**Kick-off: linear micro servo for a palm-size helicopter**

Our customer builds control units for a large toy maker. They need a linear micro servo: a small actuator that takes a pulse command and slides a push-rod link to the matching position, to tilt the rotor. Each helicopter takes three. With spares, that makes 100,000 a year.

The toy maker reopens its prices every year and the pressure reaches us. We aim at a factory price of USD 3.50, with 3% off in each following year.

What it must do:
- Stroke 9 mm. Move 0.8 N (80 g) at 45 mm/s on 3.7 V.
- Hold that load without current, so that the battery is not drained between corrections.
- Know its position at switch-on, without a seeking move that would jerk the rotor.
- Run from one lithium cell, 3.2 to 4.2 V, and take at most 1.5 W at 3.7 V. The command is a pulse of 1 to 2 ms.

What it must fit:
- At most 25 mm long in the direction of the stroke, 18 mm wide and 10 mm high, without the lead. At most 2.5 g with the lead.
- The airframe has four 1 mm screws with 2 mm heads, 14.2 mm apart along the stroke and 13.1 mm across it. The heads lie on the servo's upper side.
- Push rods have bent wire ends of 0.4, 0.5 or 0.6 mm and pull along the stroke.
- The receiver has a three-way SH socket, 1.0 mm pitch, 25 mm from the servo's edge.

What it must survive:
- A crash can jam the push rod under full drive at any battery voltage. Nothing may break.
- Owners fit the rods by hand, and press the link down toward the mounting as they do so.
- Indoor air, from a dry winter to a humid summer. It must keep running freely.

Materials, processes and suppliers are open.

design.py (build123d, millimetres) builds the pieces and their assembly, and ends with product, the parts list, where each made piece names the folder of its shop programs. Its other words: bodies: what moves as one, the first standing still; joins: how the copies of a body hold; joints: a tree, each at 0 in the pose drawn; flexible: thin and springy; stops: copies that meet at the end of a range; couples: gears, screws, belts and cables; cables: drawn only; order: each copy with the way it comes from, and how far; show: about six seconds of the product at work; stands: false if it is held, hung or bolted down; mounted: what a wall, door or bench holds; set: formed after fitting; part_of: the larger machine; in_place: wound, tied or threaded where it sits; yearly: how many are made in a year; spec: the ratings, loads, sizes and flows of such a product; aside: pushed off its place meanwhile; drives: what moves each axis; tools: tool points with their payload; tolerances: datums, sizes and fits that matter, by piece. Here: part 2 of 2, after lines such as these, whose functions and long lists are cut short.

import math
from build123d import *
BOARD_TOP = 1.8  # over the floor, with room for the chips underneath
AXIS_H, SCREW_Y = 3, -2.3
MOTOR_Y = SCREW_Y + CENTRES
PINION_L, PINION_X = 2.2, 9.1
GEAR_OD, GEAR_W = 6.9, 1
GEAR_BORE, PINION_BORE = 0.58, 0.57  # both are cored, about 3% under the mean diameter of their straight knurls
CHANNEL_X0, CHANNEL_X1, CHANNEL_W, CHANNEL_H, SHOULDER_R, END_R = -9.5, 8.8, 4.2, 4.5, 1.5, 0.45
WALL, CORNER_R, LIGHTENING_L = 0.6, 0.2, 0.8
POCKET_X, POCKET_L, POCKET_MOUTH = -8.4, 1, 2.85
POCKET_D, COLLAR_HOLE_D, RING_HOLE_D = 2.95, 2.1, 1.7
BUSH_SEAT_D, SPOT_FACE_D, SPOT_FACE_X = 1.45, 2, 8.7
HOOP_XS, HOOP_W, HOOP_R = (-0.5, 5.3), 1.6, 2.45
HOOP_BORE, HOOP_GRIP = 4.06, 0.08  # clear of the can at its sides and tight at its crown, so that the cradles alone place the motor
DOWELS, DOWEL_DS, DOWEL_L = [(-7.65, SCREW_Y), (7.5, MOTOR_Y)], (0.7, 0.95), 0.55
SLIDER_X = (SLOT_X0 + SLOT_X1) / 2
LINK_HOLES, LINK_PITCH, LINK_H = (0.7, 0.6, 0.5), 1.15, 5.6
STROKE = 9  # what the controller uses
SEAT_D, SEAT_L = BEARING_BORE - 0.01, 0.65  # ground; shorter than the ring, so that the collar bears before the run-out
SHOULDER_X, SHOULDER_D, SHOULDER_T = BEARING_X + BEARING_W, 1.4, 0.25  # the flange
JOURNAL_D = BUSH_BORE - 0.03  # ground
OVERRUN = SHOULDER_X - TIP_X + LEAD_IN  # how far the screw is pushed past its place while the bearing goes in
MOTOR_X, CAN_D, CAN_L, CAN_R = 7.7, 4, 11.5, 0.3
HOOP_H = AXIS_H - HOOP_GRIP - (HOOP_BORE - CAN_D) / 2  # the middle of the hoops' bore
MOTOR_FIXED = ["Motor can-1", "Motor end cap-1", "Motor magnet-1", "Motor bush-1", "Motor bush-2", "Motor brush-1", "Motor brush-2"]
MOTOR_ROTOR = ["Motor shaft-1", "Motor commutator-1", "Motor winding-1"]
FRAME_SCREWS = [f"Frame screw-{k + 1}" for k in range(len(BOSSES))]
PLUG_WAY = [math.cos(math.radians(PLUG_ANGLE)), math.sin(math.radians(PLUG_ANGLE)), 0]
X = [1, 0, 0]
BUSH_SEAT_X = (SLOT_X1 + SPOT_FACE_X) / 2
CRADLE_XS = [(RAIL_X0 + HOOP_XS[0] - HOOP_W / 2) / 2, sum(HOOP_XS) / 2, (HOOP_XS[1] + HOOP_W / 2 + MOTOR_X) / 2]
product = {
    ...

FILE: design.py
    "order": [
        {"put": ["Board-1"]},
        {"put": ["Carbon strip-1", "Silver strip-1"], "from": [0, 0, 1], "travel": 2},  # screen printed, before the board's parts are soldered
        {"group": "slider", "steps": [{"put": ["Wiper-1"]}, {"put": ["Slider-1"], "from": [0, 0, 1], "travel": 2}]},
        {"group": "motor", "steps": [{"put": MOTOR_FIXED + MOTOR_ROTOR}, {"put": ["Pinion-1"], "from": X, "travel": 4}]},
        {"group": "mechanism", "steps": [
            {"put": ["Frame-1"]},
            {"put": ["@slider"], "from": [0, 0, -1], "travel": 8},
            {"put": ["Lead screw-1"], "from": [-1, 0, 0], "travel": 22},  # greased, through the empty pocket; it is wound through the nut as it goes
            # screw and slider are pushed toward the gear end until the tip clears the pocket, and drawn back through the bearing once that is in
            {"put": ["Bearing outer ring-1", "Bearing inner ring-1"], "from": [0, 0, 1], "travel": 5,
             "aside": {copy: [OVERRUN, 0, 0] for copy in ("Lead screw-1", "Slider-1", "Wiper-1")}},
            {"put": ["Collar-1"], "from": [-1, 0, 0], "travel": 4},  # a collet holds the screw by its bare gear end
            {"put": ["Screw bush-1"], "from": X, "travel": 4},
            {"put": ["Gear-1"], "from": X, "travel": 3},  # flush with the screw's end; an anvil under the tip keeps the load off the balls
            {"put": ["@motor"], "from": [-1, 0, 0], "travel": 22}]},
        {"put": ["@mechanism"], "from": [0, 0, 1], "travel": 5},
        {"put": FRAME_SCREWS, "from": [0, 0, -1], "travel": 4},
        {"put": ["Solder joint-1", "Solder joint-2"], "from": [0, 0, 1], "travel": 6},  # melted on with the iron
        {"group": "plug", "steps": [{"put": ["Plug housing-1"]}, *[{"put": [f"Plug contact-{k}"], "from": PLUG_WAY, "travel": 6} for k in (1, 2, 3)]]},
        {"put": ["@plug"], "from": [-1, 0, 0], "travel": 6},  # it comes crimped on the lead, which is soldered into the board here
        {"put": ["Strain relief-1"], "in_place": "poured"},
        {"put": ["Label-1"], "in_place": "wound"},
    ],
    "show": [{"move": {"stroke": STROKE / 2}, "seconds": 1.2}, {"move": {"stroke": -STROKE / 2}, "seconds": 2}, {"move": {"stroke": STROKE / 4}, "seconds": 1.6}, {"move": {"stroke": 0}, "seconds": 1.2}],
    "tolerances": {
        # The frame is conditioned before it is gauged and fitted. It seats on its underside, and the motor's cradles are gauged from the bush's seat.
        # A cradle on the small side carries the can on its two edges, which lifts it by 0.05 at most and keeps it centred.
        "Frame": {"datums": [[0, SCREW_Y + (CHANNEL_W - WALL) / 2, 0], [BUSH_SEAT_X, SCREW_Y, AXIS_H]],
                  "features": [*[{"at": [x, MOTOR_Y, AXIS_H], "d": CAN_D, "size": [-0.05, 0.02], "position": 0.04} for x in CRADLE_XS],
                               *[{"at": [x, MOTOR_Y, HOOP_H], "d": HOOP_BORE, "size": [-0.04, 0.03], "position": 0.05} for x in HOOP_XS],
                               {"at": [POCKET_X, SCREW_Y, AXIS_H], "d": POCKET_D, "size": [-0.04, 0.03]},
                               {"at": [BUSH_SEAT_X, SCREW_Y, AXIS_H], "d": BUSH_SEAT_D, "size": [-0.03, 0.03]},
                               *[{"at": [x, y, -DOWEL_L / 2], "d": d, "size": [-0.04, 0.02]} for (x, y), d in zip(DOWELS, DOWEL_DS)]]},
        "Lead screw": {"features": [{"at": [0, 0, SHOULDER_X - SEAT_L / 2], "d": SEAT_D, "size": "h6"}, {"at": [0, 0, BUSH_SEAT_X], "d": JOURNAL_D, "size": "h7"}]},
        # Each wheel's bore lies within a zone of 0.02 about the axis of its teeth. It shrinks by about 0.01 in all, so a ground core pin holds its band.
        "Gear": {"features": [{"at": [0, 0, GEAR_W / 2], "d": GEAR_BORE, "size": [-0.01, 0.01], "position": 0.02}]},
        "Pinion": {"features": [{"at": [0, 0, PINION_L / 2], "d": PINION_BORE, "size": [-0.01, 0.01], "position": 0.02}]},
    },
    "spec": {"grams": 2.0, "volts": 3.7, "watts": 1.5,
             "loads": [{"on": "Slider-1", "newtons": 3.2, "way": X, "at": [SLIDER_X, SCREW_Y, BOARD_TOP + LINK_H]}]},
}
